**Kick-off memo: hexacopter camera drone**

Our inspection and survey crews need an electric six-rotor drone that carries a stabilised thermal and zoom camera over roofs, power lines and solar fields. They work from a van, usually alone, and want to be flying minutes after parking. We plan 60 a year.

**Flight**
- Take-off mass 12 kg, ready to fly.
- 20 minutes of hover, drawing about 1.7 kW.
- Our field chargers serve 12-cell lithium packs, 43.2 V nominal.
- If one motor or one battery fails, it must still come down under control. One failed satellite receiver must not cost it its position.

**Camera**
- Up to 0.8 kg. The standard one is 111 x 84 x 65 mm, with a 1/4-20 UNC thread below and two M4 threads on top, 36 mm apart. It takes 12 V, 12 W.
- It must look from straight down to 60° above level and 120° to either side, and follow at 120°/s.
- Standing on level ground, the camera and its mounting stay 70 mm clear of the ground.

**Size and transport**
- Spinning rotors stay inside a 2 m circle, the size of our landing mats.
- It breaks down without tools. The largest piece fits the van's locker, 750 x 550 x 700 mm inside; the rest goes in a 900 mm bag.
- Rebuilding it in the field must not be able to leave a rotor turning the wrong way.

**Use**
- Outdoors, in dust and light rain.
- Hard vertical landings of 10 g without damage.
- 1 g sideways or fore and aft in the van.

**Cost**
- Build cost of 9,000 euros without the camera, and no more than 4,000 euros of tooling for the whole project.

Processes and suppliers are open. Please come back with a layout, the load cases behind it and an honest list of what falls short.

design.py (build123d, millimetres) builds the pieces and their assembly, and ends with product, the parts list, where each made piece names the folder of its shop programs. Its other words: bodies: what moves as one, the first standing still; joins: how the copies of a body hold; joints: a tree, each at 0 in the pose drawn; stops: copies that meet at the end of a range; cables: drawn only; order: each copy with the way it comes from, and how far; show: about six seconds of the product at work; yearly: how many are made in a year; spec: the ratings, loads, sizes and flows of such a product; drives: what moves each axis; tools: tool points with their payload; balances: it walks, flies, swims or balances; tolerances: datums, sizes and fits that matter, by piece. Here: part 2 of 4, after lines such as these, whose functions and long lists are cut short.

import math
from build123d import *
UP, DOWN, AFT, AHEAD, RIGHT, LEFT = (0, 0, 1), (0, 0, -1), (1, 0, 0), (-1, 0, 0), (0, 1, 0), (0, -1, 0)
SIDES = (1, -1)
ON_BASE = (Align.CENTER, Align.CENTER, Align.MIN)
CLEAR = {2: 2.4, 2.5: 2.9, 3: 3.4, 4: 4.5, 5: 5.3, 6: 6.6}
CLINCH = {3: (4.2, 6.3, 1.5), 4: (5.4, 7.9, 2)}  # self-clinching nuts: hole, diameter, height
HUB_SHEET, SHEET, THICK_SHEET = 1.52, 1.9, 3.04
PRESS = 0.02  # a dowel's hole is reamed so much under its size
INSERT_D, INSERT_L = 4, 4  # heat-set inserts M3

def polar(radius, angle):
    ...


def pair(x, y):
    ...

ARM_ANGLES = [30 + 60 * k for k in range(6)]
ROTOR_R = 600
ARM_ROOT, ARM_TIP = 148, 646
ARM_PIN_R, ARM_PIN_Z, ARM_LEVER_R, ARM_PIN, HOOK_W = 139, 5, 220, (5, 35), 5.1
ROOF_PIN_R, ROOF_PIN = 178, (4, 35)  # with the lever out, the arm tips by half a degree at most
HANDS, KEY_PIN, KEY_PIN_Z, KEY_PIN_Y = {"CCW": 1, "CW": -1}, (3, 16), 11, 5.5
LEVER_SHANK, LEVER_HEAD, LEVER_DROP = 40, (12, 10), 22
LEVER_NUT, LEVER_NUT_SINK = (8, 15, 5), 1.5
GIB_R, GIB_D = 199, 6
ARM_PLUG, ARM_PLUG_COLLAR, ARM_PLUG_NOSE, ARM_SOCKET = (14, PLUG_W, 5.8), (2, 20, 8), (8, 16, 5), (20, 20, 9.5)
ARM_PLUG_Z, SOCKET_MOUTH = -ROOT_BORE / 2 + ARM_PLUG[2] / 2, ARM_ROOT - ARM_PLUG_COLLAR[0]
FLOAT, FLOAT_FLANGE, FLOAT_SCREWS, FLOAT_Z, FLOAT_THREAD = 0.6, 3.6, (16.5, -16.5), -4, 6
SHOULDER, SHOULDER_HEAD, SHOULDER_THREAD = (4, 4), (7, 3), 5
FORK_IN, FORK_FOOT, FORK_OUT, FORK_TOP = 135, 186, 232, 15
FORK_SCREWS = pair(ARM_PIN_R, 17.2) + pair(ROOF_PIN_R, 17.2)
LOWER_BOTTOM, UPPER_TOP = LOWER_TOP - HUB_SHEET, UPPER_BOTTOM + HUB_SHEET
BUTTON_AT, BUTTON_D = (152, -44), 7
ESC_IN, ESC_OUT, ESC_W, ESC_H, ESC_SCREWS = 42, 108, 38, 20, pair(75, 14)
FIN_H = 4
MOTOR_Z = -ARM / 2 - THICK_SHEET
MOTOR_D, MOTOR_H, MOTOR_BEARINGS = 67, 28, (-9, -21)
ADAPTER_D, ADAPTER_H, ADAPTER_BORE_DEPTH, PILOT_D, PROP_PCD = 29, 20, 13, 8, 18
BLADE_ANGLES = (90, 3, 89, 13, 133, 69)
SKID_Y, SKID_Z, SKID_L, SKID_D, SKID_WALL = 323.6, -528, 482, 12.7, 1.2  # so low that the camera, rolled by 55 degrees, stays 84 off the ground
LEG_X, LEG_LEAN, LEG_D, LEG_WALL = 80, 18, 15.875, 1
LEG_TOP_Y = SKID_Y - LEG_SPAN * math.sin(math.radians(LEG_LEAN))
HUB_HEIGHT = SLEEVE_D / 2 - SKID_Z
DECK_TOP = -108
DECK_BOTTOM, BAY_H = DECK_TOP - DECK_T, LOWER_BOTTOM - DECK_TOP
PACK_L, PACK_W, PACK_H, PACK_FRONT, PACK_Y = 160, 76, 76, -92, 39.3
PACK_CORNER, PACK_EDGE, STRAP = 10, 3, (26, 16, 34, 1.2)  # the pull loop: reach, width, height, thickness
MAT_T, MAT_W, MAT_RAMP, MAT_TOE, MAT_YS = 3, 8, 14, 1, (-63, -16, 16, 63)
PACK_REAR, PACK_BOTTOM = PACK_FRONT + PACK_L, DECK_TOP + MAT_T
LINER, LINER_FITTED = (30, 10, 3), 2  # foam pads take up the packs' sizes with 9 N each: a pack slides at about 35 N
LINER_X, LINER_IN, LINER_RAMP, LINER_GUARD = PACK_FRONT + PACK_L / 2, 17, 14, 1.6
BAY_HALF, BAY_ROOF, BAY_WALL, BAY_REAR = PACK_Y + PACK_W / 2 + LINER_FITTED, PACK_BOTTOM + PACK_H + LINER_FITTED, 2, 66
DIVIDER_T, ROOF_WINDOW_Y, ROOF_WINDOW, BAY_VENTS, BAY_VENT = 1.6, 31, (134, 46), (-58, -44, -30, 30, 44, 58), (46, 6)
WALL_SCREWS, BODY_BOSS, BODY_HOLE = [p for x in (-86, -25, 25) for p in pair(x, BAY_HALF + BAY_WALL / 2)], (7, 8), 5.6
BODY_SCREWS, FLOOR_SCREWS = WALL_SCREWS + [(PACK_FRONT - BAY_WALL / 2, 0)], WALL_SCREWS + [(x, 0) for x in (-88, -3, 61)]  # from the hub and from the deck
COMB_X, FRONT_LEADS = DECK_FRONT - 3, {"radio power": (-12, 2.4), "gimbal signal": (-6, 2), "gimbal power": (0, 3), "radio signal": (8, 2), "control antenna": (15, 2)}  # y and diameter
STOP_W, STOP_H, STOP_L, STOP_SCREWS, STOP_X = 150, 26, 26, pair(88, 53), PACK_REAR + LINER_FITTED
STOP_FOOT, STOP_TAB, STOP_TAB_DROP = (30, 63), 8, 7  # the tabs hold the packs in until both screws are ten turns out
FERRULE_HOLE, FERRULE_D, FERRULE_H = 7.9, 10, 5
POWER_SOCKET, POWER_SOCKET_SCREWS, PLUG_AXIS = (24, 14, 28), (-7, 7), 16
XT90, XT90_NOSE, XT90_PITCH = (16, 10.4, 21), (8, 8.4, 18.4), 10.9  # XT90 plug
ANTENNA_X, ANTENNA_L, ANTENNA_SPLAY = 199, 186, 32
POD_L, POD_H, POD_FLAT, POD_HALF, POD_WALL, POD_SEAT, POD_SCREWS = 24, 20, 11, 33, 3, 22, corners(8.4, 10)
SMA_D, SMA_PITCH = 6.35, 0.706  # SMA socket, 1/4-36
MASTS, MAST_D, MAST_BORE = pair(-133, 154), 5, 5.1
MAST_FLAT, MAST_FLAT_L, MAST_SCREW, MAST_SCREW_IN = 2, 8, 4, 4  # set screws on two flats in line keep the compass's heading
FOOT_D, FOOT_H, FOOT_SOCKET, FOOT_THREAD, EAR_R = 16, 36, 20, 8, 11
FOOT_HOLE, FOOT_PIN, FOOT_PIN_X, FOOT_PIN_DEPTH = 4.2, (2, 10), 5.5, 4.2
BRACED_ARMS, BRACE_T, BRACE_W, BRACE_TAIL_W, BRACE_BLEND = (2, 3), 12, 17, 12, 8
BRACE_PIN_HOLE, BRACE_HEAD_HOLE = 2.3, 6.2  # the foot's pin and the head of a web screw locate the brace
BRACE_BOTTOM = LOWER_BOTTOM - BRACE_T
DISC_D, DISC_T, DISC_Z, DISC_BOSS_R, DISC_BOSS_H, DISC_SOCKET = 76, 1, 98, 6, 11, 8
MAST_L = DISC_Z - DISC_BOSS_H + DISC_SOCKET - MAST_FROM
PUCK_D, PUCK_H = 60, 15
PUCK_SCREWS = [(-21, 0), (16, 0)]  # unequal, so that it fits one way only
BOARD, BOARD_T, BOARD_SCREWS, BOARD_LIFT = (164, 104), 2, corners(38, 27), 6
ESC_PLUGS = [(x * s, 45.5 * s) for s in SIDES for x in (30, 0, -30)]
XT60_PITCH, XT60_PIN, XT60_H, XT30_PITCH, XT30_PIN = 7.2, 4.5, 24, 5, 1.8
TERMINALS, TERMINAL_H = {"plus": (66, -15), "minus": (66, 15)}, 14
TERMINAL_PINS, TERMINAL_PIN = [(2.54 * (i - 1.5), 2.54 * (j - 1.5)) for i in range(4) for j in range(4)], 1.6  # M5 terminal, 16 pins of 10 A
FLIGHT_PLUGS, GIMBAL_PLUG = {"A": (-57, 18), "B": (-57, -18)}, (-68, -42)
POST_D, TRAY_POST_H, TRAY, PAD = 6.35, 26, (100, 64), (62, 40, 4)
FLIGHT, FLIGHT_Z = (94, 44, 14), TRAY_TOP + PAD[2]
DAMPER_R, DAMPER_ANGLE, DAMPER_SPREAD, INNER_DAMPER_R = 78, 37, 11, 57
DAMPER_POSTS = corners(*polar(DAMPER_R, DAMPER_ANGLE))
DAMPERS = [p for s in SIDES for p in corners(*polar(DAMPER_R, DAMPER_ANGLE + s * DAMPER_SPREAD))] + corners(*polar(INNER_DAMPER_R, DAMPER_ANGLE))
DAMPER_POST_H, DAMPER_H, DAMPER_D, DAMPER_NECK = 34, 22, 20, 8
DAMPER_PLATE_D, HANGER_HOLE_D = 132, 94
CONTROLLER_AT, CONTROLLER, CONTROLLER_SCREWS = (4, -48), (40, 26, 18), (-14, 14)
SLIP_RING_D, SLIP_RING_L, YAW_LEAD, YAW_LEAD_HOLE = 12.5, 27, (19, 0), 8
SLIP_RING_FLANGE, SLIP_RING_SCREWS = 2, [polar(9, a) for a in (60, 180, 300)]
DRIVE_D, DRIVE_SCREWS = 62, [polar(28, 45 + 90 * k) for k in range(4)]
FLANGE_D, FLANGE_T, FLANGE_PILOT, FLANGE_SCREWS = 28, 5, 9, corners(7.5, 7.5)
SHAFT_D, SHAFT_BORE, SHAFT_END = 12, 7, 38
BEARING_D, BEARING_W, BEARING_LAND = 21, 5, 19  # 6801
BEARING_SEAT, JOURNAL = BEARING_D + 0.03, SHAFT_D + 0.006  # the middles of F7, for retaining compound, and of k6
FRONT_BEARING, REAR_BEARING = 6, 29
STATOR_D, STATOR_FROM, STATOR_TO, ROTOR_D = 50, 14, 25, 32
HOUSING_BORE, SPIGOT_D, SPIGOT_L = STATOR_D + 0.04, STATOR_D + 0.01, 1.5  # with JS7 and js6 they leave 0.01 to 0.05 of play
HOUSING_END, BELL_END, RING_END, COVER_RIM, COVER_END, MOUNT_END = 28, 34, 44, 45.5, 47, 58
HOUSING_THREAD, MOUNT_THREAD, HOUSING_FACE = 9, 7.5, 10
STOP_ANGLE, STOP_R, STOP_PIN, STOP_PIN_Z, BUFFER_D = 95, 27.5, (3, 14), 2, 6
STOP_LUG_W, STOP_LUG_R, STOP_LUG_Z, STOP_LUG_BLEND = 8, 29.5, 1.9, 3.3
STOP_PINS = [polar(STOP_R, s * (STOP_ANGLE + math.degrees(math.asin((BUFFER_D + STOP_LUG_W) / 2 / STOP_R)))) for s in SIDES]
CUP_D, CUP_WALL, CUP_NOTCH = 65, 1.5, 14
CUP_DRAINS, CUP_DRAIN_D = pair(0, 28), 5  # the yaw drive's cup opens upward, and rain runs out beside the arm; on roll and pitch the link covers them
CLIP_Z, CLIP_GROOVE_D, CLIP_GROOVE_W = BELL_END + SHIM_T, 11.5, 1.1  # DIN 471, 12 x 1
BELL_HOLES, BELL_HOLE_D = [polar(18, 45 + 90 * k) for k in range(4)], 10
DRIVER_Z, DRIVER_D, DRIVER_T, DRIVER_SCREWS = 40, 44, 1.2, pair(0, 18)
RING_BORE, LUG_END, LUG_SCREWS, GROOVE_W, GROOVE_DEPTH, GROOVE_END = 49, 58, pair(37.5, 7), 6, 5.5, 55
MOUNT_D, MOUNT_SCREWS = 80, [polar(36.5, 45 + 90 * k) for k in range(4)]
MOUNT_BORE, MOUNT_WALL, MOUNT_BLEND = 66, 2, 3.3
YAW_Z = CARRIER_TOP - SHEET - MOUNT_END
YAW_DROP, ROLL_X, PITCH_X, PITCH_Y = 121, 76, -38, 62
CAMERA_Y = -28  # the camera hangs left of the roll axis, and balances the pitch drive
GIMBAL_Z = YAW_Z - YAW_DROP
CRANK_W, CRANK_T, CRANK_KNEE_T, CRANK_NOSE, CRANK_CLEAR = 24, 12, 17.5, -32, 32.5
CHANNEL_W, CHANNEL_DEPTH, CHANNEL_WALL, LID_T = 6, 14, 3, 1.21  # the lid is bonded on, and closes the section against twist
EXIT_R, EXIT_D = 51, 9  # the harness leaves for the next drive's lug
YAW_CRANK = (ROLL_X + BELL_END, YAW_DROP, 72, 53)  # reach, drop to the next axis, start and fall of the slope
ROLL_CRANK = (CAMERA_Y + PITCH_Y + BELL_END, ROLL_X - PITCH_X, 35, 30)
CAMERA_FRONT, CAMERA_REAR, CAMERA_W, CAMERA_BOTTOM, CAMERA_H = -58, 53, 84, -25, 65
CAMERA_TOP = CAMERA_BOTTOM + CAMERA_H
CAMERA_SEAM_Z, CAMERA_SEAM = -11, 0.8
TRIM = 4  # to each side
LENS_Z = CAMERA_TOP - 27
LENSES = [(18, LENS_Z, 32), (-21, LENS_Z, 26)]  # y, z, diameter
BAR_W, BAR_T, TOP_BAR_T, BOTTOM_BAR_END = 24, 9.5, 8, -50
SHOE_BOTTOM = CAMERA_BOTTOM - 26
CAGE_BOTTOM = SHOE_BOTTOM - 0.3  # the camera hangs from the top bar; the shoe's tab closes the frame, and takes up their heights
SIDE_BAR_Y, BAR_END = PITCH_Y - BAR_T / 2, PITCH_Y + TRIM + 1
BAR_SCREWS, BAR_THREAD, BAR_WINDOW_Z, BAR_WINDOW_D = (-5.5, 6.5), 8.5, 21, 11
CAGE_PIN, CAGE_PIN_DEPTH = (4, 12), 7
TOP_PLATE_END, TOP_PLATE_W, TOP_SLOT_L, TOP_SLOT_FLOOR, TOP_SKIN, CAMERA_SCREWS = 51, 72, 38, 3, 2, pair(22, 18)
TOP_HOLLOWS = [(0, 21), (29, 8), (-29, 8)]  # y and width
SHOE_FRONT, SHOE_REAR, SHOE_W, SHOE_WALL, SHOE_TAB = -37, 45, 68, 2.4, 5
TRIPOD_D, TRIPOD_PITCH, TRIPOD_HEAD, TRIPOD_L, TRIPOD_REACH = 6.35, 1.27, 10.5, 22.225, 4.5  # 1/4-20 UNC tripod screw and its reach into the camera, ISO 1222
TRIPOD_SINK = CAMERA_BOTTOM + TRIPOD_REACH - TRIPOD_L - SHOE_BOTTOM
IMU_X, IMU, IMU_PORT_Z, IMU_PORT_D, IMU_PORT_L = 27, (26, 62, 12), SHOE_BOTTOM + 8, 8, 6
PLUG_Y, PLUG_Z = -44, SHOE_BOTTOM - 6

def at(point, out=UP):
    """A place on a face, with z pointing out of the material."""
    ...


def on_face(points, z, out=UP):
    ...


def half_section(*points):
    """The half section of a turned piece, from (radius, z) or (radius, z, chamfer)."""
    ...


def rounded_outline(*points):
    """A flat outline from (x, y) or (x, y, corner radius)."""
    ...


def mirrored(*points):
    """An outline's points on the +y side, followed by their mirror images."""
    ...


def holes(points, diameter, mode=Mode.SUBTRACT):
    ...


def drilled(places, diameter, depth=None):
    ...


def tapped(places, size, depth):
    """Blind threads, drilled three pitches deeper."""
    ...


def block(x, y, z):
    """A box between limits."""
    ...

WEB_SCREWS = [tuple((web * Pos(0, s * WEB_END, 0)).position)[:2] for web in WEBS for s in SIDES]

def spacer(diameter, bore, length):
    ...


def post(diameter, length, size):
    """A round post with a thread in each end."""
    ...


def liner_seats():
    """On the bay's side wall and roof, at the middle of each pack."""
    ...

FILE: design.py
def make_lower_body():
    """Front, sides and middle wall of the battery bay. Screwed to hub and deck, they brace the posts."""
    front, roof = PACK_FRONT - BAY_WALL, BAY_ROOF - DECK_TOP
    inside = rounded_outline(*mirrored((PACK_FRONT, BAY_HALF, 3), (BAY_REAR + 1, BAY_HALF)))
    boss, boss_h = BODY_BOSS[0] / 2, BODY_BOSS[1]
    with BuildPart() as foot:  # it fits under the packs' round edges
        revolve(half_section((0, 0), (boss, 0), (boss, BODY_HOLE), (boss / 2, boss_h), (0, boss_h)), Axis.Z)
    with BuildPart() as body:
        extrude(rounded_outline(*mirrored((front, BAY_HALF + BAY_WALL, 5), (BAY_REAR, BAY_HALF + BAY_WALL))), BAY_H)
        extrude(inside, roof, mode=Mode.SUBTRACT)
        extrude(inside.moved(Pos(0, 0, roof + BAY_WALL)), BAY_H, mode=Mode.SUBTRACT)
        block((front, BAY_REAR), (-DIVIDER_T / 2, DIVIDER_T / 2), (0, roof))
        with BuildSketch():
            with Locations(*pair((front + BAY_REAR) / 2, ROOF_WINDOW_Y)):
                RectangleRounded(*ROOF_WINDOW, 10)
        extrude(amount=BAY_H, mode=Mode.SUBTRACT)
        with BuildSketch(Plane.YZ.offset(front)):
            with Locations(*[(y, roof / 2) for y in BAY_VENTS]):
                SlotOverall(*BAY_VENT, rotation=90)  # air for the packs
        extrude(amount=BAY_WALL, mode=Mode.SUBTRACT)
        guard = LINER[0] / 2 + 0.5
        for seat in liner_seats():  # ramps lead the pack on to the pads
            ramp = Plane.XZ * rounded_outline((guard, 0), (guard + LINER_RAMP, 0), (guard + 2, LINER_GUARD), (guard, LINER_GUARD))
            extrude(Pos(0, 0, -DECK_TOP) * seat * ramp, LINER[1] / 2, both=True)
        with Locations(*FLOOR_SCREWS):
            add(foot.part)
        with Locations(*on_face(BODY_SCREWS, roof)):
            Cylinder(boss + 0.5, BAY_H - roof, align=ON_BASE)
        drilled(on_face(FLOOR_SCREWS, 0, DOWN) + on_face(BODY_SCREWS, BAY_H), INSERT_D, BODY_HOLE)
        block((COMB_X - 0.8, front), (-17, 20), (8, 16))  # a comb that the leads snap into
        for y, diameter in FRONT_LEADS.values():
            drilled([at((COMB_X, y, 16))], diameter + 0.2, 8)
    return body.part


def make_battery_mat():
    """One of the packs' four runners: bare nylon, with a ramp at its rear end. Air passes between them."""
    with BuildPart() as mat:
        extrude(Plane.XZ * rounded_outline((PACK_FRONT + 1, 0), (PACK_REAR, 0), (PACK_REAR, MAT_TOE), (PACK_REAR - MAT_RAMP, MAT_T), (PACK_FRONT + 1, MAT_T)), MAT_W / 2, both=True)
    return mat.part


def make_bay_liner():
    with BuildPart() as strip:
        with BuildSketch():
            RectangleRounded(*LINER[:2], 2)
        extrude(amount=LINER[2])
    return strip.part


def stop_upright():
    """Seen along x, with a tab at each end."""
    half = STOP_W / 2
    right = [(half - STOP_TAB, 2 * SHEET), (half - STOP_TAB, -STOP_TAB_DROP, 2), (half, -STOP_TAB_DROP, 2), (half, STOP_H, 4)]
    return rounded_outline(*right, *[(-y, *rest) for y, *rest in reversed(right)])


def make_battery_stop():
    """An upright on two feet, whose tabs drop into the deck. It presses two foam pads on the packs, and lifts away with its captive screws; its face is x = 0."""
    inner, outer = STOP_FOOT
    with BuildPart() as stop:
        extrude(Plane.YZ * stop_upright(), SHEET)
        foot = rounded_outline((0, 0, 2 * SHEET), (STOP_L, 0), (STOP_L, SHEET), (SHEET, SHEET, SHEET), (SHEET, STOP_H), (0, STOP_H))
        for s in SIDES:
            extrude(Plane.XZ.offset(s * (inner + outer) / 2) * foot, (outer - inner) / 2, both=True)
        drilled(on_face([(x - STOP_X, y) for x, y in STOP_SCREWS], SHEET), FERRULE_HOLE)
    return stop.part


def antenna_seats():
    """Where the three sockets pass through the pod, and the way each antenna points."""
    rise = math.tan(math.radians(ANTENNA_SPLAY))
    return [at((0, 0, -POD_H), DOWN)] + [at((0, s * POD_SEAT, -POD_H + (POD_SEAT - POD_FLAT) * rise), (0, s * rise, -1)) for s in SIDES]


def make_antenna_pod():
    rise = math.tan(math.radians(ANTENNA_SPLAY))

    def section(inset):
        flat, half, floor = POD_FLAT - inset * math.tan(math.radians(ANTENNA_SPLAY / 2)), POD_HALF - inset, inset - POD_H
        shoulder = floor + (half - flat) * rise
        return Plane.YZ * rounded_outline((-half, 0), (-half, shoulder), (-flat, floor), (flat, floor), (half, shoulder), (half, 0))

    with BuildPart() as pod:
        extrude(section(0), POD_L / 2, both=True)
        extrude(section(POD_WALL), POD_L / 2 - POD_WALL, both=True, mode=Mode.SUBTRACT)
        with BuildSketch():
            holes(POD_SCREWS, 6.8, Mode.ADD)
        extrude(amount=-12)
        drilled(on_face(POD_SCREWS, 0), 2.3, 10)
        drilled(antenna_seats(), SMA_D + 0.25, POD_WALL + 1)
        drilled([at((seat * Pos(0, 0, -POD_WALL - 4)).position, AFT) for seat in antenna_seats()], 4, POD_L / 2 + 1)
    return pod.part


# ---------------------------------------------------------------- GNSS masts and avionics

def make_mast_foot():
    with BuildPart() as foot:
        revolve(half_section((0, 0), (FOOT_D / 2, 0, 0.4), (FOOT_D / 2, 22), (5, FOOT_H - 3), (5, FOOT_H, 0.8), (0, FOOT_H)), Axis.Z)
        drilled([at((0, 0, FOOT_H))], MAST_BORE, FOOT_SOCKET)
        tapped([at((0, 0, 0), DOWN)], 4, FOOT_THREAD)
        drilled([at((FOOT_PIN_X, 0, 0), DOWN)], FOOT_PIN[0] - PRESS, FOOT_PIN_DEPTH)
        drilled([at((-FOOT_D / 2, 0, FOOT_H - FOOT_SOCKET + MAST_SCREW_IN), AHEAD)], 3, FOOT_D / 2)
    return foot.part


def from_fork(point):
    """A point of the hub, seen from between the outer screws of the front left fork."""
    x, y, _ = Vector(point).rotate(Axis.Z, -ARM_ANGLES[BRACED_ARMS[1]])
    return x - ROOF_PIN_R, y


BRACE_SCREWS = [(x - ROOF_PIN_R, y) for x, y in FORK_SCREWS[2:]]
BRACE_MAST, BRACE_PIN = (from_fork(Vector(MASTS[1]) + (x, 0)) for x in (0, FOOT_PIN_X))
BRACE_HEAD = min(map(from_fork, WEB_SCREWS), key=lambda p: math.dist(p, BRACE_MAST))


def make_mast_brace():
    """Lies under the lower plate, and passes the mast's moment to the fork. Turned over, it fits the right side."""
    near = Vector(BRACE_SCREWS[0])
    with BuildPart() as brace:
        with BuildSketch():
            SlotCenterPoint((near + BRACE_MAST) / 2, near, BRACE_W)
            SlotCenterPoint((0, 0), near, BRACE_TAIL_W)
            offset(amount=BRACE_BLEND)
            offset(amount=-BRACE_BLEND)  # blends the tail in
        extrude(amount=BRACE_T / 2, both=True)
        drilled(on_face([*BRACE_SCREWS, BRACE_MAST], BRACE_T / 2), CLEAR[4])
        drilled(on_face([BRACE_PIN], BRACE_T / 2), BRACE_PIN_HOLE)
        drilled(on_face([BRACE_HEAD], BRACE_T / 2), BRACE_HEAD_HOLE)
    return brace.part


def make_mast():
    """Bonded into foot and disc with epoxy, so that it cannot rock. With the foot's screw out the whole mast lifts off, and frees the canopy."""
    with BuildPart() as mast:
        Cylinder(MAST_D / 2, MAST_L, align=ON_BASE)
        with Locations((-MAST_FLAT, 0, 0), (-MAST_FLAT, 0, MAST_L)):
            Box(MAST_D, MAST_D, 2 * MAST_FLAT_L, align=(Align.MAX, Align.CENTER, Align.CENTER), mode=Mode.SUBTRACT)
    return mast.part


def make_ground_disc():
    with BuildPart() as disc:
        revolve(half_section((0, -DISC_BOSS_H), (DISC_BOSS_R, -DISC_BOSS_H, 0.5), (DISC_BOSS_R, -2), (DISC_BOSS_R + 2, 0), (DISC_D / 2, 0, 0.3), (DISC_D / 2, DISC_T, 0.3), (0, DISC_T)), Axis.Z)
        drilled([at((0, 0, -DISC_BOSS_H), DOWN)], MAST_BORE, DISC_SOCKET)
        drilled([at((-DISC_BOSS_R, 0, DISC_SOCKET - DISC_BOSS_H - MAST_SCREW_IN), AHEAD)], 3, DISC_BOSS_R)
        drilled(on_face(PUCK_SCREWS, DISC_T), CLEAR[3])
    return disc.part


def make_power_board():
    with BuildPart() as board:
        with BuildSketch():
            RectangleRounded(*BOARD, 5)
            holes(BOARD_SCREWS, 3.2)
            holes([(x + s * XT60_PITCH / 2, y) for x, y in ESC_PLUGS for s in SIDES], XT60_PIN)
            holes([(GIMBAL_PLUG[0] + s * XT30_PITCH / 2, GIMBAL_PLUG[1]) for s in SIDES], XT30_PIN)
            holes([(x + dx, y + dy) for x, y in TERMINALS.values() for dx, dy in TERMINAL_PINS], TERMINAL_PIN)
        extrude(amount=BOARD_T)
    return board.part


def make_board_spacer():
    return spacer(POST_D, CLEAR[3], BOARD_LIFT)


def make_tray_post():
    return spacer(POST_D, CLEAR[3], TRAY_POST_H)


def make_avionics_tray():
    with BuildPart() as tray:
        with BuildSketch():
            RectangleRounded(*TRAY, 5)
            holes(BOARD_SCREWS, CLEAR[3])
            holes([(-16, 0), (16, 0)], 24)
        extrude(amount=SHEET)
    return tray.part


def make_damping_pad():
    with BuildPart() as pad:
        with BuildSketch():
            RectangleRounded(*PAD[:2], 4)
        extrude(amount=PAD[2])
    return pad.part


# ---------------------------------------------------------------- Gimbal

CONTROLLER_HOLES = [(CONTROLLER_AT[0] + x, CONTROLLER_AT[1]) for x in CONTROLLER_SCREWS]


def damper_plate_outline():
    """A disc with four lobes, each for three dampers."""
    with BuildSketch() as outline:
        Circle(DAMPER_PLATE_D / 2)
        for angle in (DAMPER_ANGLE, 180 - DAMPER_ANGLE, 180 + DAMPER_ANGLE, -DAMPER_ANGLE):
            with Locations(Pos(*polar(DAMPER_R - 7, angle)) * Rot(0, 0, angle)):
                RectangleRounded(32, 50, 9)
        holes(DAMPERS, DAMPER_NECK)
    return outline.sketch


def make_hanger_plate():
    with BuildPart() as plate:
        with BuildSketch():
            add(damper_plate_outline())
            holes([(0, 0)], HANGER_HOLE_D)
            holes(DAMPER_POSTS, CLEAR[3])
        extrude(amount=SHEET)
    return plate.part


def make_carrier_plate():
    with BuildPart() as plate:
        with BuildSketch():
            add(damper_plate_outline())
            holes(DAMPER_POSTS, 7)  # a key reaches the screws above
            holes(MOUNT_SCREWS + CONTROLLER_HOLES, CLEAR[3])
            holes([(0, 0)], SLIP_RING_D + 0.3)
            holes(SLIP_RING_SCREWS, 2)
            holes([YAW_LEAD], YAW_LEAD_HOLE)
            holes([polar(51, a) for a in (0, 70, 110, 180)], 18)
        extrude(amount=SHEET)
    return plate.part


def make_damper_post():
    return post(POST_D, DAMPER_POST_H, 3)


def flange_outline():
    """With the lug that meets the end stops."""
    with BuildSketch() as flange:
        Rectangle(STOP_LUG_R, STOP_LUG_W, align=(Align.MIN, Align.CENTER))
        Circle(STOP_LUG_R, mode=Mode.INTERSECT)
        Circle(FLANGE_D / 2)
        fillet([v for v in flange.vertices() if abs(abs(v.Y) - STOP_LUG_W / 2) < 0.01 and v.X < FLANGE_D / 2], STOP_LUG_BLEND)
    return flange.sketch


def make_drive_shaft():
    shaft, pilot, groove = JOURNAL / 2, FLANGE_PILOT / 2 - 0.03, CLIP_GROOVE_D / 2
    with BuildPart() as piece:
        extrude(Pos(0, 0, STOP_LUG_Z) * flange_outline(), FLANGE_T - STOP_LUG_Z)
        revolve(half_section((0, -1.5), (pilot, -1.5, 0.4), (pilot, 0), (FLANGE_D / 2, 0, 0.3), (FLANGE_D / 2, FLANGE_T), (7.2, FLANGE_T), (7.2, FRONT_BEARING), (shaft, FRONT_BEARING),
                             (shaft, CLIP_Z), (groove, CLIP_Z), (groove, CLIP_Z + CLIP_GROOVE_W), (shaft, CLIP_Z + CLIP_GROOVE_W), (shaft, SHAFT_END, 0.4), (0, SHAFT_END)), Axis.Z)
        Hole(SHAFT_BORE / 2)
        drilled(on_face(FLANGE_SCREWS, 0, DOWN), 3, FLANGE_T)
    return piece.part


def make_drive_housing():
    rim, seat, bore, floor = DRIVE_D / 2, BEARING_SEAT / 2, HOUSING_BORE / 2, FRONT_BEARING + BEARING_W
    with BuildPart() as housing:
        revolve(half_section((seat, FRONT_BEARING, 0.3), (14, FRONT_BEARING), (18, HOUSING_FACE), (rim, HOUSING_FACE, 0.5), (rim, HOUSING_END, 0.3), (bore, HOUSING_END, 0.4), (bore, STATOR_FROM), (bore - 1, STATOR_FROM),
                             (bore - 1, floor + 1), (BEARING_LAND / 2, floor + 1), (BEARING_LAND / 2, floor), (seat, floor)), Axis.Z)
        tapped(on_face(DRIVE_SCREWS, HOUSING_END), 2.5, HOUSING_THREAD)
        drilled(on_face(STOP_PINS, HOUSING_FACE, DOWN), STOP_PIN[0] - PRESS, STOP_PIN_Z + STOP_PIN[1] - HOUSING_FACE)
    return housing.part


def make_end_bell():
    rim, seat, spigot = DRIVE_D / 2, BEARING_SEAT / 2, SPIGOT_D / 2
    with BuildPart() as bell:
        revolve(half_section((BEARING_LAND / 2, HOUSING_END - SPIGOT_L), (spigot, HOUSING_END - SPIGOT_L, 0.3), (spigot, HOUSING_END), (rim, HOUSING_END, 0.3), (rim, BELL_END, 0.3), (seat, BELL_END, 0.3), (seat, REAR_BEARING), (BEARING_LAND / 2, REAR_BEARING)), Axis.Z)
        drilled(on_face(DRIVE_SCREWS, BELL_END), CLEAR[2.5])
        drilled(on_face(BELL_HOLES, BELL_END), BELL_HOLE_D)
        drilled(on_face(DRIVER_SCREWS, BELL_END), 2)
    return bell.part


def make_dust_cup():
    rim, floor = CUP_D / 2, 1.5
    with BuildPart() as cup:
        revolve(half_section((FLANGE_D / 2 + 0.1, 0.3), (rim, 0.3, 1), (rim, 9.2), (rim - CUP_WALL, 9.2), (rim - CUP_WALL, floor), (FLANGE_D / 2 + 2, floor), (FLANGE_D / 2 + 2, FLANGE_T), (FLANGE_D / 2 + 0.1, FLANGE_T)), Axis.Z)
        with Locations((FLANGE_D / 2, 0, floor)):
            Box(8, CUP_NOTCH, FLANGE_T, align=ON_BASE, mode=Mode.SUBTRACT)
        drilled(on_face(CUP_DRAINS, floor), CUP_DRAIN_D)
    return cup.part


def make_drive_ring():
    """Holds the driver board's room, and hangs the drive from an arm by its lug."""
    with BuildPart() as piece:
        with BuildSketch(Plane.XY.offset(BELL_END)) as outline:
            Circle(DRIVE_D / 2)
            with Locations((LUG_END / 2, 0)):
                RectangleRounded(LUG_END, CRANK_W, 3)
            fillet([v for v in outline.vertices() if abs(math.hypot(v.X, v.Y) - DRIVE_D / 2) < 0.01 and abs(v.Y) > 1], 6)
            holes([(0, 0)], RING_BORE)
            holes(DRIVE_SCREWS, CLEAR[2.5])
            holes(LUG_SCREWS, CLEAR[3])
        extrude(amount=RING_END - BELL_END)
        with BuildSketch(Plane.XY.offset(BELL_END)):
            with Locations((GROOVE_END / 2, 0)):
                SlotOverall(GROOVE_END, GROOVE_W)
        extrude(amount=GROOVE_DEPTH, mode=Mode.SUBTRACT)
    return piece.part


def make_drive_cover():
    rim = DRIVE_D / 2
    with BuildPart() as cover:
        revolve(half_section((0, RING_END), (rim, RING_END), (rim, COVER_RIM, 0.4), (25, COVER_RIM), (21, COVER_END), (0, COVER_END)), Axis.Z)
        drilled(on_face(DRIVE_SCREWS, COVER_RIM), CLEAR[2.5])
    return cover.part


def mount_hollow():
    """The inside of the yaw mount, with a boss left at each screw."""
    with BuildSketch() as hollow:
        Circle(MOUNT_D / 2 - MOUNT_WALL)
        holes(MOUNT_SCREWS, 2 * math.hypot(*MOUNT_SCREWS[0]) - MOUNT_BORE - 0.4)
        offset(amount=-MOUNT_BLEND)
        offset(amount=MOUNT_BLEND)
    return hollow.sketch


def make_yaw_mount(milled=True):
    bore = MOUNT_BORE / 2
    with BuildPart() as mount:
        revolve(half_section((RING_BORE / 2, BELL_END), (DRIVE_D / 2, BELL_END, 0.3), (DRIVE_D / 2, RING_END - 1), (MOUNT_D / 2, RING_END - 1, 1.5), (MOUNT_D / 2, MOUNT_END, 0.5), (bore, MOUNT_END), (bore, COVER_RIM), (RING_BORE / 2, COVER_RIM)), Axis.Z)
        if milled:
            extrude(Pos(0, 0, COVER_RIM) * mount_hollow(), MOUNT_END - COVER_RIM, UP, mode=Mode.SUBTRACT)
        drilled(on_face(DRIVE_SCREWS, COVER_RIM), CLEAR[2.5])
        tapped(on_face(MOUNT_SCREWS, MOUNT_END), 3, MOUNT_THREAD)
    return mount.part


def crank_slope(reach, drop, knee, fall):
    """The slope's direction, and the way from its outer face into the metal."""
    along = Vector(reach - knee, -fall).normalized()
    return along, Vector(along.Y, -along.X)


def crank_line(crank, depth, slope_depth):
    """The two knees of a line that runs depth inside the straight faces and slope_depth inside the sloping one."""
    reach, _, knee, _ = crank
    along, inward = crank_slope(*crank)
    start = Vector(knee, 0) + inward * slope_depth
    return [tuple(start + along * t)[:2] for t in ((-depth - start.Y) / along.Y, (reach - depth - start.X) / along.X)]


def crank_outline(crank):
    reach, drop, knee, fall = crank
    upper, lower = crank_line(crank, CRANK_T, CRANK_KNEE_T)
    end = CRANK_CLEAR - drop
    return rounded_outline((CRANK_NOSE, 0, 2), (knee, 0, 14), (reach, -fall, 14), (reach, end, 1), (reach - CRANK_T, end, 3), (*lower, 10), (*upper, 10), (CRANK_NOSE, -CRANK_T, 4))

def crank_way(crank):
    """The middle of the cable channel, from the flange to the next drive's lug."""
    reach, drop, _, _ = crank
    middle = CHANNEL_WALL + CHANNEL_W / 2
    upper, lower = crank_line(crank, middle, middle)
    return [(0, -middle), upper, lower, (reach - middle, GROOVE_END + 2 - drop), (reach + 2.5, GROOVE_END - 9 - drop)]


def crank_channel(crank):
    reach, drop, _, _ = crank
    return [*crank_way(crank)[:3], (reach - CHANNEL_WALL - CHANNEL_W / 2, EXIT_R - 2 - drop)]


def lid_screws(crank):
    along, _ = crank_slope(*crank)
    upper, lower = (Vector(p) for p in crank_line(crank, CRANK_T, CRANK_KNEE_T - 3.7))
    return [(CRANK_NOSE + 3.7, -CRANK_T / 2), tuple(upper + along * 3)[:2], tuple(lower - along * 3)[:2]]


def crank_arm(crank):
    """Screwed under one drive's flange (z = 0), it reaches along x and down to the lug of the next."""
    reach, drop, _, _ = crank
    way = crank_channel(crank)
    with BuildPart() as arm:
        extrude(Plane.XZ * crank_outline(crank), CRANK_W / 2, both=True)
        with BuildSketch(Plane.XZ.offset(CRANK_W / 2)):
            for a, b in zip(way, way[1:]):
                SlotCenterPoint((Vector(a) + Vector(b)) / 2, b, CHANNEL_W)
        extrude(amount=-CHANNEL_DEPTH, mode=Mode.SUBTRACT)
        drilled([at((0, 0, 0))], FLANGE_PILOT, CRANK_T)
        drilled(on_face(FLANGE_SCREWS, 0), CLEAR[3], CRANK_T)
        drilled(on_face(FLANGE_SCREWS, -CRANK_T, DOWN), 6, CRANK_T - CHANNEL_WALL)
        drilled([at((reach, y, r - drop), AFT) for r, y in LUG_SCREWS], 3, CRANK_T)
        drilled([at((reach, 0, EXIT_R - drop), AFT)], EXIT_D, CHANNEL_WALL + CHANNEL_W / 2)
        with Locations(at((reach - CHANNEL_WALL - CHANNEL_W / 2, 0, EXIT_R - drop), AHEAD)):
            Cone(EXIT_D / 2, 0, 0.3 * EXIT_D, align=ON_BASE, mode=Mode.SUBTRACT)  # the drill's point
        tapped([at((x, -CRANK_W / 2, z), LEFT) for x, z in lid_screws(crank)], 2, 5.5)
    return arm.part


def crank_lid(crank):
    with BuildPart() as lid:
        with BuildSketch():
            add(crank_outline(crank))
            holes(lid_screws(crank), CLEAR[2])
        extrude(amount=LID_T)
    return lid.part


def make_yaw_arm():
    return crank_arm(YAW_CRANK)


def make_roll_arm():
    return crank_arm(ROLL_CRANK)


def make_yaw_arm_lid():
    return crank_lid(YAW_CRANK)


def make_roll_arm_lid():
    return crank_lid(ROLL_CRANK)


def trim_slots(points, width, rotation=90):
    with Locations(*points):
        SlotCenterToCenter(2 * TRIM, width, rotation=rotation, mode=Mode.SUBTRACT)


def make_side_bar():
    """It slides up and down on the pitch drive's pilot."""
    with BuildPart() as bar:
        with BuildSketch(Plane.XZ.offset(-PITCH_Y)):
            with Locations((0, (CAMERA_TOP + CAGE_BOTTOM) / 2)):
                Rectangle(BAR_W, CAMERA_TOP - CAGE_BOTTOM)
            trim_slots([(0, 0)], FLANGE_PILOT + 0.1)
            trim_slots(FLANGE_SCREWS, CLEAR[3])
            holes([(0, BAR_WINDOW_Z)], BAR_WINDOW_D)
        extrude(amount=BAR_T)
        tapped([at((x, SIDE_BAR_Y, CAGE_BOTTOM), DOWN) for x in BAR_SCREWS], 3, BAR_THREAD)
        tapped([at((BAR_SCREWS[0], SIDE_BAR_Y, CAMERA_TOP))], 4, BAR_THREAD + 1)
        drilled([at((BAR_SCREWS[1], SIDE_BAR_Y, CAMERA_TOP))], CAGE_PIN[0] - PRESS, CAGE_PIN_DEPTH)
    return bar.part


def make_top_bar():
    """It stays on the camera; a pin clocks it on the side bar, and the knob clamps it."""
    half = TOP_PLATE_W / 2
    with BuildPart() as bar:
        with BuildSketch():
            add(rounded_outline((-BAR_W / 2, -half, 6), (TOP_PLATE_END, -half, 6), (TOP_PLATE_END, half, 6), (BAR_W / 2, half, 6), (BAR_W / 2, BAR_END, 3), (-BAR_W / 2, BAR_END, 3)))
            with Locations(*CAMERA_SCREWS):
                SlotOverall(TOP_SLOT_L, CLEAR[4] + 0.5, mode=Mode.SUBTRACT)
            trim_slots([(BAR_SCREWS[0], SIDE_BAR_Y)], CLEAR[4])
            trim_slots([(BAR_SCREWS[1], SIDE_BAR_Y)], CAGE_PIN[0] + 0.1)
        extrude(amount=TOP_BAR_T)
        with BuildSketch(Plane.XY.offset(TOP_BAR_T)):
            with Locations(*CAMERA_SCREWS):
                SlotOverall(TOP_SLOT_L + 5, 10)
        extrude(amount=TOP_SLOT_FLOOR - TOP_BAR_T, mode=Mode.SUBTRACT)
        with BuildSketch():
            for y, width in TOP_HOLLOWS:
                with Locations(((TOP_PLATE_END - BAR_W / 2) / 2, y)):
                    RectangleRounded(TOP_PLATE_END + BAR_W / 2 - 6, width, 3.5)
        extrude(amount=TOP_BAR_T - TOP_SKIN, mode=Mode.SUBTRACT)
    return bar.part


def make_bottom_bar():
    """Hangs below z = 0; it is solid, and weighs against the top bar."""
    with BuildPart() as bar:
        with BuildSketch():
            with Locations((0, (BAR_END + BOTTOM_BAR_END) / 2)):
                RectangleRounded(BAR_W, BAR_END - BOTTOM_BAR_END, 2)
            trim_slots([(x, SIDE_BAR_Y) for x in BAR_SCREWS], CLEAR[3])
        extrude(amount=-BAR_T)
        tapped([at((0, BOTTOM_BAR_END, -BAR_T / 2), LEFT)], 4, BAR_THREAD)
    return bar.part


def make_camera_shoe():
    """The hollow seat under the camera, with the inertial sensor inside. It stays on the camera, whose screw slides in it fore and aft."""
    with BuildPart() as shoe:
        with BuildSketch(Plane.XY.offset(SHOE_BOTTOM)):
            with Locations(((SHOE_FRONT + SHOE_REAR) / 2 + 7, 0)):
                RectangleRounded(SHOE_REAR - SHOE_FRONT - 14, SHOE_W, 4)
        with BuildSketch(Plane.XY.offset(CAMERA_BOTTOM)):
            with Locations(((SHOE_FRONT + SHOE_REAR) / 2, 0)):
                RectangleRounded(SHOE_REAR - SHOE_FRONT, SHOE_W, 4)
        loft()
        block((-BAR_W / 2, BAR_W / 2), (BOTTOM_BAR_END - SHOE_TAB, 0), (SHOE_BOTTOM, SHOE_BOTTOM + 6))
        block((-BAR_W / 2, BAR_W / 2), (BOTTOM_BAR_END - SHOE_TAB, BOTTOM_BAR_END), (CAGE_BOTTOM - BAR_T, SHOE_BOTTOM))
        for s in SIDES:
            block((s * (BAR_W / 2 + 0.25), s * (BAR_W / 2 + 3)), (-SHOE_W / 2 + 4, SHOE_W / 2 - 4), (SHOE_BOTTOM - 4, SHOE_BOTTOM))
        with BuildSketch(Plane.XY.offset(CAMERA_BOTTOM)):
            with Locations((11, 0)):
                RectangleRounded(2 * (SHOE_REAR - 11 - SHOE_WALL), SHOE_W - 2 * SHOE_WALL, 2)
            trim_slots([(0, 0)], 18, 0)
        extrude(amount=SHOE_BOTTOM + SHOE_WALL - CAMERA_BOTTOM, mode=Mode.SUBTRACT)
        for width, depth in ((TRIPOD_D + 0.5, CAMERA_BOTTOM - SHOE_BOTTOM), (TRIPOD_HEAD, TRIPOD_SINK)):
            with BuildSketch(Plane.XY.offset(SHOE_BOTTOM)):
                SlotCenterToCenter(2 * TRIM, width)
            extrude(amount=depth, mode=Mode.SUBTRACT)
        drilled([at((0, BOTTOM_BAR_END - SHOE_TAB, CAGE_BOTTOM - BAR_T / 2), LEFT)], CLEAR[4] + 0.5, SHOE_TAB)
        drilled([at((IMU_X, s * SHOE_W / 2, IMU_PORT_Z), (0, s, 0)) for s in SIDES], IMU_PORT_D + 0.6, SHOE_WALL + 1)
    return shoe.part


# ---------------------------------------------------------------- Bought units

CASE_THREAD = 7


def case(size, radius=3, screws=(), depth=CASE_THREAD):
    """A plain case on z = 0, with M3 threads in its underside."""
    with BuildPart() as piece:
        with BuildSketch():
            RectangleRounded(*size[:2], radius)
        extrude(amount=size[2])
        chamfer(piece.faces().sort_by(Axis.Z)[-1].edges(), min(0.8, radius / 2))
        if screws:
            drilled(on_face(screws, 0, DOWN), 3, depth)
    return piece.part


def finned_case(size, screws=()):
    """A case with cooling fins on top."""
    with BuildPart() as piece:
        add(case(size, 3, screws))
        with Locations((0, 0, size[2])):
            with GridLocations(0, 4.5, 1, int(size[1] / 4.5) - 1):
                Box(size[0] * 0.45, 2.5, 2 * FIN_H, mode=Mode.SUBTRACT)
    return piece.part


ESC_MIDDLE = (ESC_IN + ESC_OUT) / 2


def make_speed_controller():
    seats = on_face([(x - ESC_MIDDLE, y) for x, y in ESC_SCREWS], ESC_H)
    with BuildPart() as piece:
        add(finned_case((ESC_OUT - ESC_IN, ESC_W, ESC_H)))
        drilled(seats, CLEAR[3])
        drilled(seats, 6, FIN_H)
    return piece.part


def make_inertial_sensor():
    with BuildPart() as piece:
        add(case(IMU, 2))
        drilled([at((0, -IMU[1] / 2, IMU_PORT_Z - SHOE_BOTTOM - SHOE_WALL), LEFT)], IMU_PORT_D, IMU_PORT_L)
    return piece.part


def make_flight_controller():
    with BuildPart() as piece:
        add(case(FLIGHT))
        with Locations((0, 0, FLIGHT[2])):
            add(case((38, 38, 18), 5))
    return piece.part


def make_battery():
    """A webbing loop, sewn round the cells under the sleeve, stands out at the rear."""
    reach, width, height, thickness = STRAP
    with BuildPart() as pack:
        with BuildSketch(Plane.YZ):
            RectangleRounded(PACK_W, PACK_H, PACK_CORNER, align=(Align.CENTER, Align.MIN))
        extrude(amount=PACK_L / 2, both=True)
        fillet([e for s in (0, -1) for e in pack.faces().sort_by(Axis.X)[s].edges()], PACK_EDGE)
        with BuildSketch(Plane.XZ):
            with Locations((PACK_L / 2, PACK_H - height / 2 - 7)):
                SlotOverall(2 * reach, height)
                SlotOverall(2 * (reach - thickness), height - 2 * thickness, mode=Mode.SUBTRACT)
        extrude(amount=width / 2, both=True)
    return pack.part


def make_arm_socket():
    """Its mouth looks along the arm; its flange lies between the fork's inner end and the heads of the shoulder screws."""
    length, width, height = ARM_SOCKET
    with BuildPart() as socket:
        with Locations((SOCKET_MOUTH - length / 2, 0, ARM_PLUG_Z)):
            Box(*ARM_SOCKET)
        with BuildSketch(Plane.YZ.offset(FORK_IN - SHOULDER[1])):
            SlotCenterPoint((0, FLOAT_Z), (FLOAT_SCREWS[0], FLOAT_Z), height)
            holes([(y, FLOAT_Z) for y in FLOAT_SCREWS], SHOULDER[0] + 2 * FLOAT)
            with Locations((0, ARM_PLUG_Z + height / 2)):
                Rectangle(width + 2, height, align=(Align.CENTER, Align.MIN), mode=Mode.SUBTRACT)
        extrude(amount=FLOAT_FLANGE)
        with Locations((SOCKET_MOUTH, 0, ARM_PLUG_Z)):
            Box(2 * ARM_PLUG_NOSE[0], *ARM_PLUG_NOSE[1:], mode=Mode.SUBTRACT)
        chamfer(socket.faces().sort_by(Axis.X)[-1].inner_wires()[0].edges(), 0.5)
    return socket.part


def make_shoulder_screw():
    """Its shoulder seats on z = 0."""
    (diameter, length), (head, height) = SHOULDER, SHOULDER_HEAD
    with BuildPart() as screw:
        revolve(half_section((0, -SHOULDER_THREAD), (1.5, -SHOULDER_THREAD, 0.3), (1.5, 0), (diameter / 2, 0), (diameter / 2, length), (head / 2, length), (head / 2, length + height, 0.3), (0, length + height)), Axis.Z)
        with BuildSketch(Plane.XY.offset(length + height)):
            RegularPolygon(1.25, 6, major_radius=False)
        extrude(amount=-2, mode=Mode.SUBTRACT)
    return screw.part


def make_arm_plug():
    """It lies in the tube's mouth with its collar against the end, x = 0; its nose enters the socket toward -x."""
    collar, top = ARM_PLUG_COLLAR[0], ARM_PLUG_Z + ARM_PLUG[2] / 2
    with BuildPart() as plug:
        with Locations((ARM_PLUG[0] / 2, 0, ARM_PLUG_Z)):
            Box(*ARM_PLUG)
        with Locations((0, 0, top)):
            Box(*ARM_PLUG_COLLAR, align=(Align.MAX, Align.CENTER, Align.MAX))
        with Locations((-collar - ARM_PLUG_NOSE[0] / 2, 0, ARM_PLUG_Z)):
            Box(ARM_PLUG_NOSE[0], ARM_PLUG_NOSE[1] + 0.04, ARM_PLUG_NOSE[2])
        chamfer(plug.faces().sort_by(Axis.X)[0].edges(), 1)
    return plug.part


def make_arm_lever():
    """Its cam bears on z = 0, the shank points to -z, and the closed lever lies along x."""
    diameter, height = LEVER_HEAD
    with BuildPart() as lever:
        revolve(half_section((0, -LEVER_SHANK), (2.5, -LEVER_SHANK, 0.6), (2.5, 0), (diameter / 2, 0), (diameter / 2, height, 2.5), (0, height)), Axis.Z)
        extrude(Plane.XZ * rounded_outline((0, 3), (LEVER_DROP, 4, 1), (LEVER_DROP, 7, 1), (0, height - 1)), 2.5, both=True)
    return lever.part


def make_lever_nut():
    width, length, height = LEVER_NUT
    with BuildPart() as nut:
        with BuildSketch():
            with Locations(((length - width) / 2, 0)):
                SlotOverall(length, width)
            holes([(0, 0)], 5)
        extrude(amount=height)
    return nut.part


def make_stop_ferrule():
    """The captive screw's sleeve; its shank is clinched in the sheet below z = 0."""
    with BuildPart() as ferrule:
        revolve(half_section((2.1, -1.5), (FERRULE_HOLE / 2 + 0.02, -1.5), (FERRULE_HOLE / 2 + 0.02, 0), (FERRULE_D / 2, 0), (FERRULE_D / 2, FERRULE_H, 0.5), (2.1, FERRULE_H)), Axis.Z)
    return ferrule.part


def make_power_socket():
    with BuildPart() as piece:
        add(case(POWER_SOCKET, 1, [(x, 0) for x in POWER_SOCKET_SCREWS]))
        with Locations((POWER_SOCKET[0] / 2, 0, PLUG_AXIS)):
            Box(2 * XT90_NOSE[0], *XT90_NOSE[1:], mode=Mode.SUBTRACT)
    return piece.part


def make_battery_plug():
    """Its nose enters the socket toward -x."""
    with BuildPart() as piece:
        with Locations((XT90[0] / 2, 0, PLUG_AXIS)):
            Box(*XT90)
        fillet(piece.edges().filter_by(Axis.X), 2)
        with Locations((-XT90_NOSE[0] / 2, 0, PLUG_AXIS)):
            Box(XT90_NOSE[0], XT90_NOSE[1] + 0.04, XT90_NOSE[2])
    return piece.part


def make_grommet(hole, sheet=HUB_SHEET):
    r = hole / 2
    with BuildPart() as piece:
        revolve(half_section((r - 1.5, -1.5), (r + 2, -1.5, 0.6), (r + 2, 0), (r, 0), (r, sheet), (r + 2, sheet), (r + 2, sheet + 1.5, 0.6), (r - 1.5, sheet + 1.5)), Axis.Z)
    return piece.part


def make_damper():
    """Stands on the carrier plate's top."""
    neck, top = DAMPER_NECK / 2, DAMPER_H
    with BuildPart() as piece:
        with Locations((0, 0, top / 2)):
            Sphere(DAMPER_D / 2)
        revolve(half_section((0, -SHEET - 2), (neck + 2, -SHEET - 2, 1), (neck + 2, -SHEET), (neck, -SHEET), (neck, 0), (neck + 3, 0), (neck + 3, 2), (neck + 1.5, 2), (neck + 1.5, top - 2), (neck + 3, top - 2), (neck + 3, top),
                             (neck, top), (neck, top + SHEET), (neck + 2, top + SHEET), (neck + 2, top + SHEET + 2, 1), (0, top + SHEET + 2)), Axis.Z)
        Hole(2)
    return piece.part


def make_antenna():
    with BuildPart() as piece:
        revolve(half_section((0, 0), (5, 0), (5, 10), (7, 12), (7, 70), (3, ANTENNA_L, 1.5), (0, ANTENNA_L)), Axis.Z)
        drilled([at((0, 0, 0), DOWN)], SMA_D, 7)
    return piece.part


def make_sma_socket():
    """z = 0 is the panel's outer face."""
    with BuildPart() as piece:
        revolve(half_section((0, -POD_WALL - 7), (4.5, -POD_WALL - 7), (4.5, -POD_WALL), (SMA_D / 2, -POD_WALL), (SMA_D / 2, 8), (0, 8)), Axis.Z)
    return piece.part


def make_puck():
    with BuildPart() as piece:
        revolve(Plane.XZ * rounded_outline((0, 0), (PUCK_D / 2, 0), (PUCK_D / 2, PUCK_H - 3, 4), (18, PUCK_H, 20), (0, PUCK_H)), Axis.Z)
        with Locations(at((PUCK_D / 2 - 3, 0, 7), AFT)):
            Cylinder(3.5, 9, align=ON_BASE)
        drilled(on_face(PUCK_SCREWS, 0, DOWN), 3, CASE_THREAD)
    return piece.part


def make_strobe():
    with BuildPart() as piece:
        revolve(Plane.XZ * rounded_outline((0, 0), (11, 0), (11, 10, 3), (0, 10)), Axis.Z)
    return piece.part


def make_camera():
    with BuildPart() as camera:
        side = rounded_outline((CAMERA_FRONT, CAMERA_TOP, 2), (CAMERA_FRONT, CAMERA_BOTTOM + 14), (CAMERA_FRONT + 7, CAMERA_BOTTOM, 2), (CAMERA_REAR, CAMERA_BOTTOM, 3), (CAMERA_REAR, CAMERA_TOP, 3))
        extrude(Plane.XZ * side, CAMERA_W / 2, both=True)
        chamfer([e for s in (0, -1) for e in camera.faces().sort_by(Axis.Y)[s].edges()], 1.5)
        with BuildSketch(Plane.YZ.offset(CAMERA_FRONT)):
            with Locations((0, LENS_Z + 1)):
                RectangleRounded(CAMERA_W - 8, 43, 4)
        extrude(amount=3, mode=Mode.SUBTRACT)
        with BuildSketch(Plane.XY.offset(CAMERA_SEAM_Z)):  # the seam between housing and base
            with Locations(((CAMERA_FRONT + CAMERA_REAR) / 2, 0)):
                Rectangle(CAMERA_REAR - CAMERA_FRONT, CAMERA_W)
                RectangleRounded(CAMERA_REAR - CAMERA_FRONT - 2 * CAMERA_SEAM, CAMERA_W - 2 * CAMERA_SEAM, 3, mode=Mode.SUBTRACT)
        extrude(amount=CAMERA_SEAM, mode=Mode.SUBTRACT)
        for y, z, diameter in LENSES:
            drilled([at((CAMERA_FRONT, y, z), AHEAD)], diameter, 9)
        drilled(on_face(CAMERA_SCREWS, CAMERA_TOP), 4, 6)
        drilled([at((0, 0, CAMERA_BOTTOM), DOWN)], TRIPOD_D, 7)
    return camera.part


def make_camera_lens(diameter):
    with BuildPart() as piece:
        revolve(Plane.XZ * rounded_outline((0, 0), (diameter / 2, 0), (diameter / 2, 2), (diameter / 4, 4, diameter / 2), (0, 4)), Axis.Z)
    return piece.part


def make_drive_stator():
    with BuildPart() as stator:
        with BuildSketch(Plane.XY.offset(STATOR_FROM)):
            Circle(STATOR_D / 2)
            Circle(ROTOR_D / 2 + 0.5, mode=Mode.SUBTRACT)
        extrude(amount=STATOR_TO - STATOR_FROM)
        with BuildSketch(Plane.XY.offset(STATOR_FROM - 1.3)):
            with PolarLocations(20, 12):
                RectangleRounded(6, 8, 2)  # end turns
        extrude(amount=STATOR_TO - STATOR_FROM + 2.4)
    return stator.part


def make_driver_board():
    with BuildPart() as board:
        with BuildSketch(Plane.XY.offset(DRIVER_Z)):
            Circle(DRIVER_D / 2)
            Circle(4, mode=Mode.SUBTRACT)
        extrude(amount=DRIVER_T)
        with Locations(*on_face(DRIVER_SCREWS, BELL_END)):
            Cylinder(2.2, DRIVER_Z - BELL_END, align=ON_BASE)
        block((16, DRIVER_D / 2), (-4, 4), (DRIVER_Z - 4.5, DRIVER_Z))  # harness socket
        block((5.5, 10.5), (-2.5, 2.5), (DRIVER_Z - 1, DRIVER_Z))  # encoder chip
        block((-19, -12), (-3.5, 3.5), (DRIVER_Z - 1, DRIVER_Z))  # three-phase bridge
        drilled(on_face(DRIVER_SCREWS, DRIVER_Z + DRIVER_T), 2.2)
    return board.part


def make_circlip():
    with BuildPart() as clip:
        with BuildSketch():
            with Locations((0.3, 0)):
                Circle(7.2)
            Circle(CLIP_GROOVE_D / 2, mode=Mode.SUBTRACT)
            with Locations((-7, 0)):
                Rectangle(4, 1.5, mode=Mode.SUBTRACT)
        extrude(amount=1)
    return clip.part


def make_slip_ring():
    """Its flange lies on z = 0."""
    with BuildPart() as piece:
        revolve(half_section((0, 6), (SLIP_RING_D / 2, 6), (SLIP_RING_D / 2, SLIP_RING_FLANGE), (12, SLIP_RING_FLANGE), (12, 0), (SLIP_RING_D / 2, 0), (SLIP_RING_D / 2, -13), (0, -13)), Axis.Z)
        drilled(on_face(SLIP_RING_SCREWS, SLIP_RING_FLANGE), CLEAR[2])
    return piece.part


def pin(diameter, length):
    with BuildPart() as piece:
        Cylinder(diameter / 2, length, align=ON_BASE)
    return piece.part


def make_dowel(diameter, length):
    with BuildPart() as dowel:
        revolve(half_section((0, 0), (diameter / 2, 0, 0.1 * diameter), (diameter / 2, length, 0.1 * diameter), (0, length)), Axis.Z)
    return dowel.part


HEADS = {"ISO4762": {2: (3.8, 2, 1.5), 2.5: (4.5, 2.5, 2), 3: (5.5, 3, 2.5), 4: (7, 4, 3), 5: (8.5, 5, 4), TRIPOD_D: (9.5, 6.35, 4.76)},
         "ISO7380": {3: (5.7, 1.65, 2), 4: (7.6, 2.2, 2.5), 6: (10.5, 3.3, 4)}, "TAPPING": {2.9: (5.5, 2.4, 2)}, "ISO4017": {3: (5.5, 2, 5.5)}}  # diameter, height, key


def make_screw(standard, size, length):
    diameter, height, key = HEADS[standard][size]
    edge = [(diameter / 2, height, 0.08 * size)] if standard == "ISO4762" else [(diameter / 2, 0.15 * height), (0.42 * diameter, 0.55 * height), (0.24 * diameter, height)]
    with BuildPart() as screw:
        revolve(half_section((0, -length), (size / 2, -length, 0.12 * size), (size / 2, 0), (diameter / 2, 0), *edge, (0, height)), Axis.Z)
        with BuildSketch(Plane.XY.offset(height)):
            RegularPolygon(key / 2, 6, major_radius=False)
        extrude(amount=-0.55 * height, mode=Mode.SUBTRACT)
    return screw.part


def make_hexagon_bolt(standard, size, length):
    _, height, flats = HEADS[standard][size]
    with BuildPart() as bolt:
        revolve(half_section((0, -length), (size / 2, -length, 0.12 * size), (size / 2, 0), (0, 0)), Axis.Z)
        with BuildSketch():
            RegularPolygon(flats / 2, 6, major_radius=False)
        extrude(amount=height)
    return bolt.part


def make_set_screw(size, length):
    with BuildPart() as screw:
        revolve(half_section((0, -length), (size / 2, -length, 0.12 * size), (size / 2, 0), (0, 0)), Axis.Z)
        with BuildSketch():
            RegularPolygon(size / 4, 6, major_radius=False)
        extrude(amount=-0.39 * length, mode=Mode.SUBTRACT)
    return screw.part


def make_thumb_screw(length):
    with BuildPart() as screw:
        revolve(half_section((0, -length), (2, -length, 0.5), (2, 0), (4, 0), (4, 6), (8, 6, 0.5), (8, 9.5, 0.5), (0, 9.5)), Axis.Z)
    return screw.part


def make_nut(size, flats, height, collar=0.0):
    with BuildPart() as nut:
        with BuildSketch():
            RegularPolygon(flats / 2, 6, major_radius=False)
        extrude(amount=height)
        if collar:
            Cylinder(0.47 * flats, height + collar, align=ON_BASE)
        Hole(size / 2)
    return nut.part


def make_insert():
    with BuildPart() as insert:
        revolve(half_section((1.5, 0), (INSERT_D / 2, 0), (INSERT_D / 2, -INSERT_L), (1.5, -INSERT_L)), Axis.Z)
    return insert.part


def make_clinch_nut(size):
    shank, diameter, height = CLINCH[size]
    with BuildPart() as nut:
        revolve(half_section((size / 2, -0.9), (shank / 2, -0.9), (shank / 2, 0), (diameter / 2, 0), (diameter / 2, height), (size / 2, height)), Axis.Z)
    return nut.part


def make_safety_button():
    """z = 0 is the panel's outer face."""
    with BuildPart() as button:
        revolve(half_section((0, -19), (5, -19), (5, -HUB_SHEET), (BUTTON_D / 2, -HUB_SHEET), (BUTTON_D / 2, 4), (2.5, 4), (2.5, 8, 0.8), (0, 8)), Axis.Z)
    return button.part


def make_camera_plug():
    """An angled plug that enters the sensor through the shoe's left wall."""
    with BuildPart() as plug:
        block((IMU_X - 6, IMU_X + 6), (PLUG_Y - 7, PLUG_Y + 7), (PLUG_Z - 5, IMU_PORT_Z + 5))
        fillet(plug.edges(), 1.5)
        with Locations(at((IMU_X, IMU_PORT_L - IMU[1] / 2, IMU_PORT_Z), LEFT)):
            Cylinder(IMU_PORT_D / 2 + 0.02, IMU_PORT_L - IMU[1] / 2 - PLUG_Y, align=ON_BASE)
    return plug.part


# ---------------------------------------------------------------- Places

HUB = Pos(0, 0, HUB_HEIGHT)
ARMS = [HUB * Rot(0, 0, a) for a in ARM_ANGLES]
TIPS = [arm * Pos(ROTOR_R, 0, 0) for arm in ARMS]
ARM_HANDS = list(HANDS) * 3
MOTORS = [tip * Pos(0, 0, MOTOR_Z) for tip in TIPS]
BELLS = [motor * Rot(0, 0, blade - arm) for motor, blade, arm in zip(MOTORS, BLADE_ANGLES, ARM_ANGLES)]
PROP_Z = -MOTOR_H - ADAPTER_H
LAMPS = [arm * Location(Plane((ARM_TIP, 0, 0), x_dir=UP, z_dir=AFT)) for arm in ARMS]
BRACES = [ARMS[k] * Pos(ROOF_PIN_R, 0, BRACE_BOTTOM + BRACE_T / 2) * Rot(turn, 0, 0) for k, turn in zip(BRACED_ARMS, (180, 0))]
GEAR = [HUB, HUB * Rot(0, 0, 180)]
SKIDS = [side * Pos(0, SKID_Y, SKID_Z) for side in GEAR]
FEET = [skid * Pos(s * LEG_X, 0, 0) * Rot(LEG_LEAN, 0, 0) for skid in SKIDS for s in SIDES]
HIPS = [side * Pos(s * LEG_X, LEG_TOP_Y, LOWER_BOTTOM) for side in GEAR for s in SIDES]
POD = HUB * Pos(ANTENNA_X, 0, DECK_BOTTOM)
SEATS = [POD * seat for seat in antenna_seats()]
STOP = HUB * Pos(STOP_X, 0, DECK_TOP)
LINERS = [HUB * seat for seat in liner_seats()] + [STOP * Location(Plane((0, s * PACK_Y, STOP_H - LINER[1]), x_dir=RIGHT, z_dir=AHEAD)) for s in SIDES]
YAW = HUB * Pos(0, 0, YAW_Z)
ROLL = HUB * Location(Plane((ROLL_X, 0, GIMBAL_Z), x_dir=UP, z_dir=AFT))
TILT = HUB * Location(Plane((PITCH_X, CAMERA_Y + PITCH_Y, GIMBAL_Z), x_dir=AFT, z_dir=RIGHT))
DRIVES = [YAW, ROLL, TILT]
CRANKS = [(YAW, YAW_CRANK), (ROLL * Rot(0, 0, -90), ROLL_CRANK)]
LID = Pos(0, -CRANK_W / 2, 0) * Rot(90, 0, 0)
CAGE = HUB * Pos(PITCH_X, CAMERA_Y, GIMBAL_Z)

# Screws: name, standard, size, length
SCREWS = {
    "Fork screw": ("ISO7380", 4, 8), "Web screw": ("ISO7380", 3, 8), "Leg screw": ("ISO4762", 4, 60), "Rib screw": ("ISO4762", 4, 60), "Leg bolt": ("ISO4762", 4, 30), "Foot bolt": ("ISO7380", 4, 25),
    "Plate screw": ("ISO7380", 3, 10), "Motor screw": ("ISO4762", 3, 8), "Adapter screw": ("ISO4762", 3, 12), "Propeller screw": ("ISO7380", 3, 16),
    "Controller screw": ("ISO4762", 3, 20), "Deck screw": ("ISO7380", 4, 10), "Unit screw": ("ISO7380", 3, 8), "Post screw": ("ISO7380", 3, 8), "Board screw": ("ISO4762", 3, 40),
    "Body screw": ("ISO7380", 3, 6), "Floor screw": ("ISO7380", 3, 8),
    "Block screw": ("TAPPING", 2.9, 9.5), "Pod screw": ("TAPPING", 2.9, 9.5), "Rim screw": ("ISO7380", 3, 6), "Beacon screw": ("ISO7380", 3, 10), "Mount screw": ("ISO7380", 3, 8),
    "Drive screw": ("ISO4762", 2.5, 25), "Driver screw": ("ISO4762", 2, 12), "Flange screw": ("ISO4762", 3, 8), "Lug screw": ("ISO4762", 3, 16), "Lid screw": ("ISO4762", 2, 6),
    "Bar screw": ("ISO4762", 3, 16), "Trim screw": ("ISO4017", 3, 14), "Camera screw": ("ISO7380", 4, 8), "Mast screw": ("ISO7380", 4, 20), "Slip ring screw": ("ISO4762", 2, 4),
    "Brace screw": ("ISO7380", 4, 20), "Puck screw": ("ISO7380", 3, 6),
}
THUMB_SCREWS = {"Stop screw": 16, "Cage knob": 16, "Shoe knob": 12}
DOWELS = {"Arm pin": ARM_PIN, "Roof pin": ROOF_PIN, "Key pin": KEY_PIN, "Foot pin": FOOT_PIN, "Cage pin": CAGE_PIN}
GIB = ("ISO7380", GIB_D, 5)  # set with its head clear of the cheek, so that its nylon tip just guides the tube

if __name__ == "__main__":
    def copies(piece, *places):
        """A copy at each place; lists of places are multiplied out, the first outermost."""
        found = [Location()]
        for place in places:
            found = [a * b for a in found for b in (place if isinstance(place, list) else [place])]
        return [place * piece for place in found]

    def screws(name, *places):
        return copies(make_screw(*SCREWS[name]), *places)

    def level(z):
        return HUB * Pos(0, 0, z)
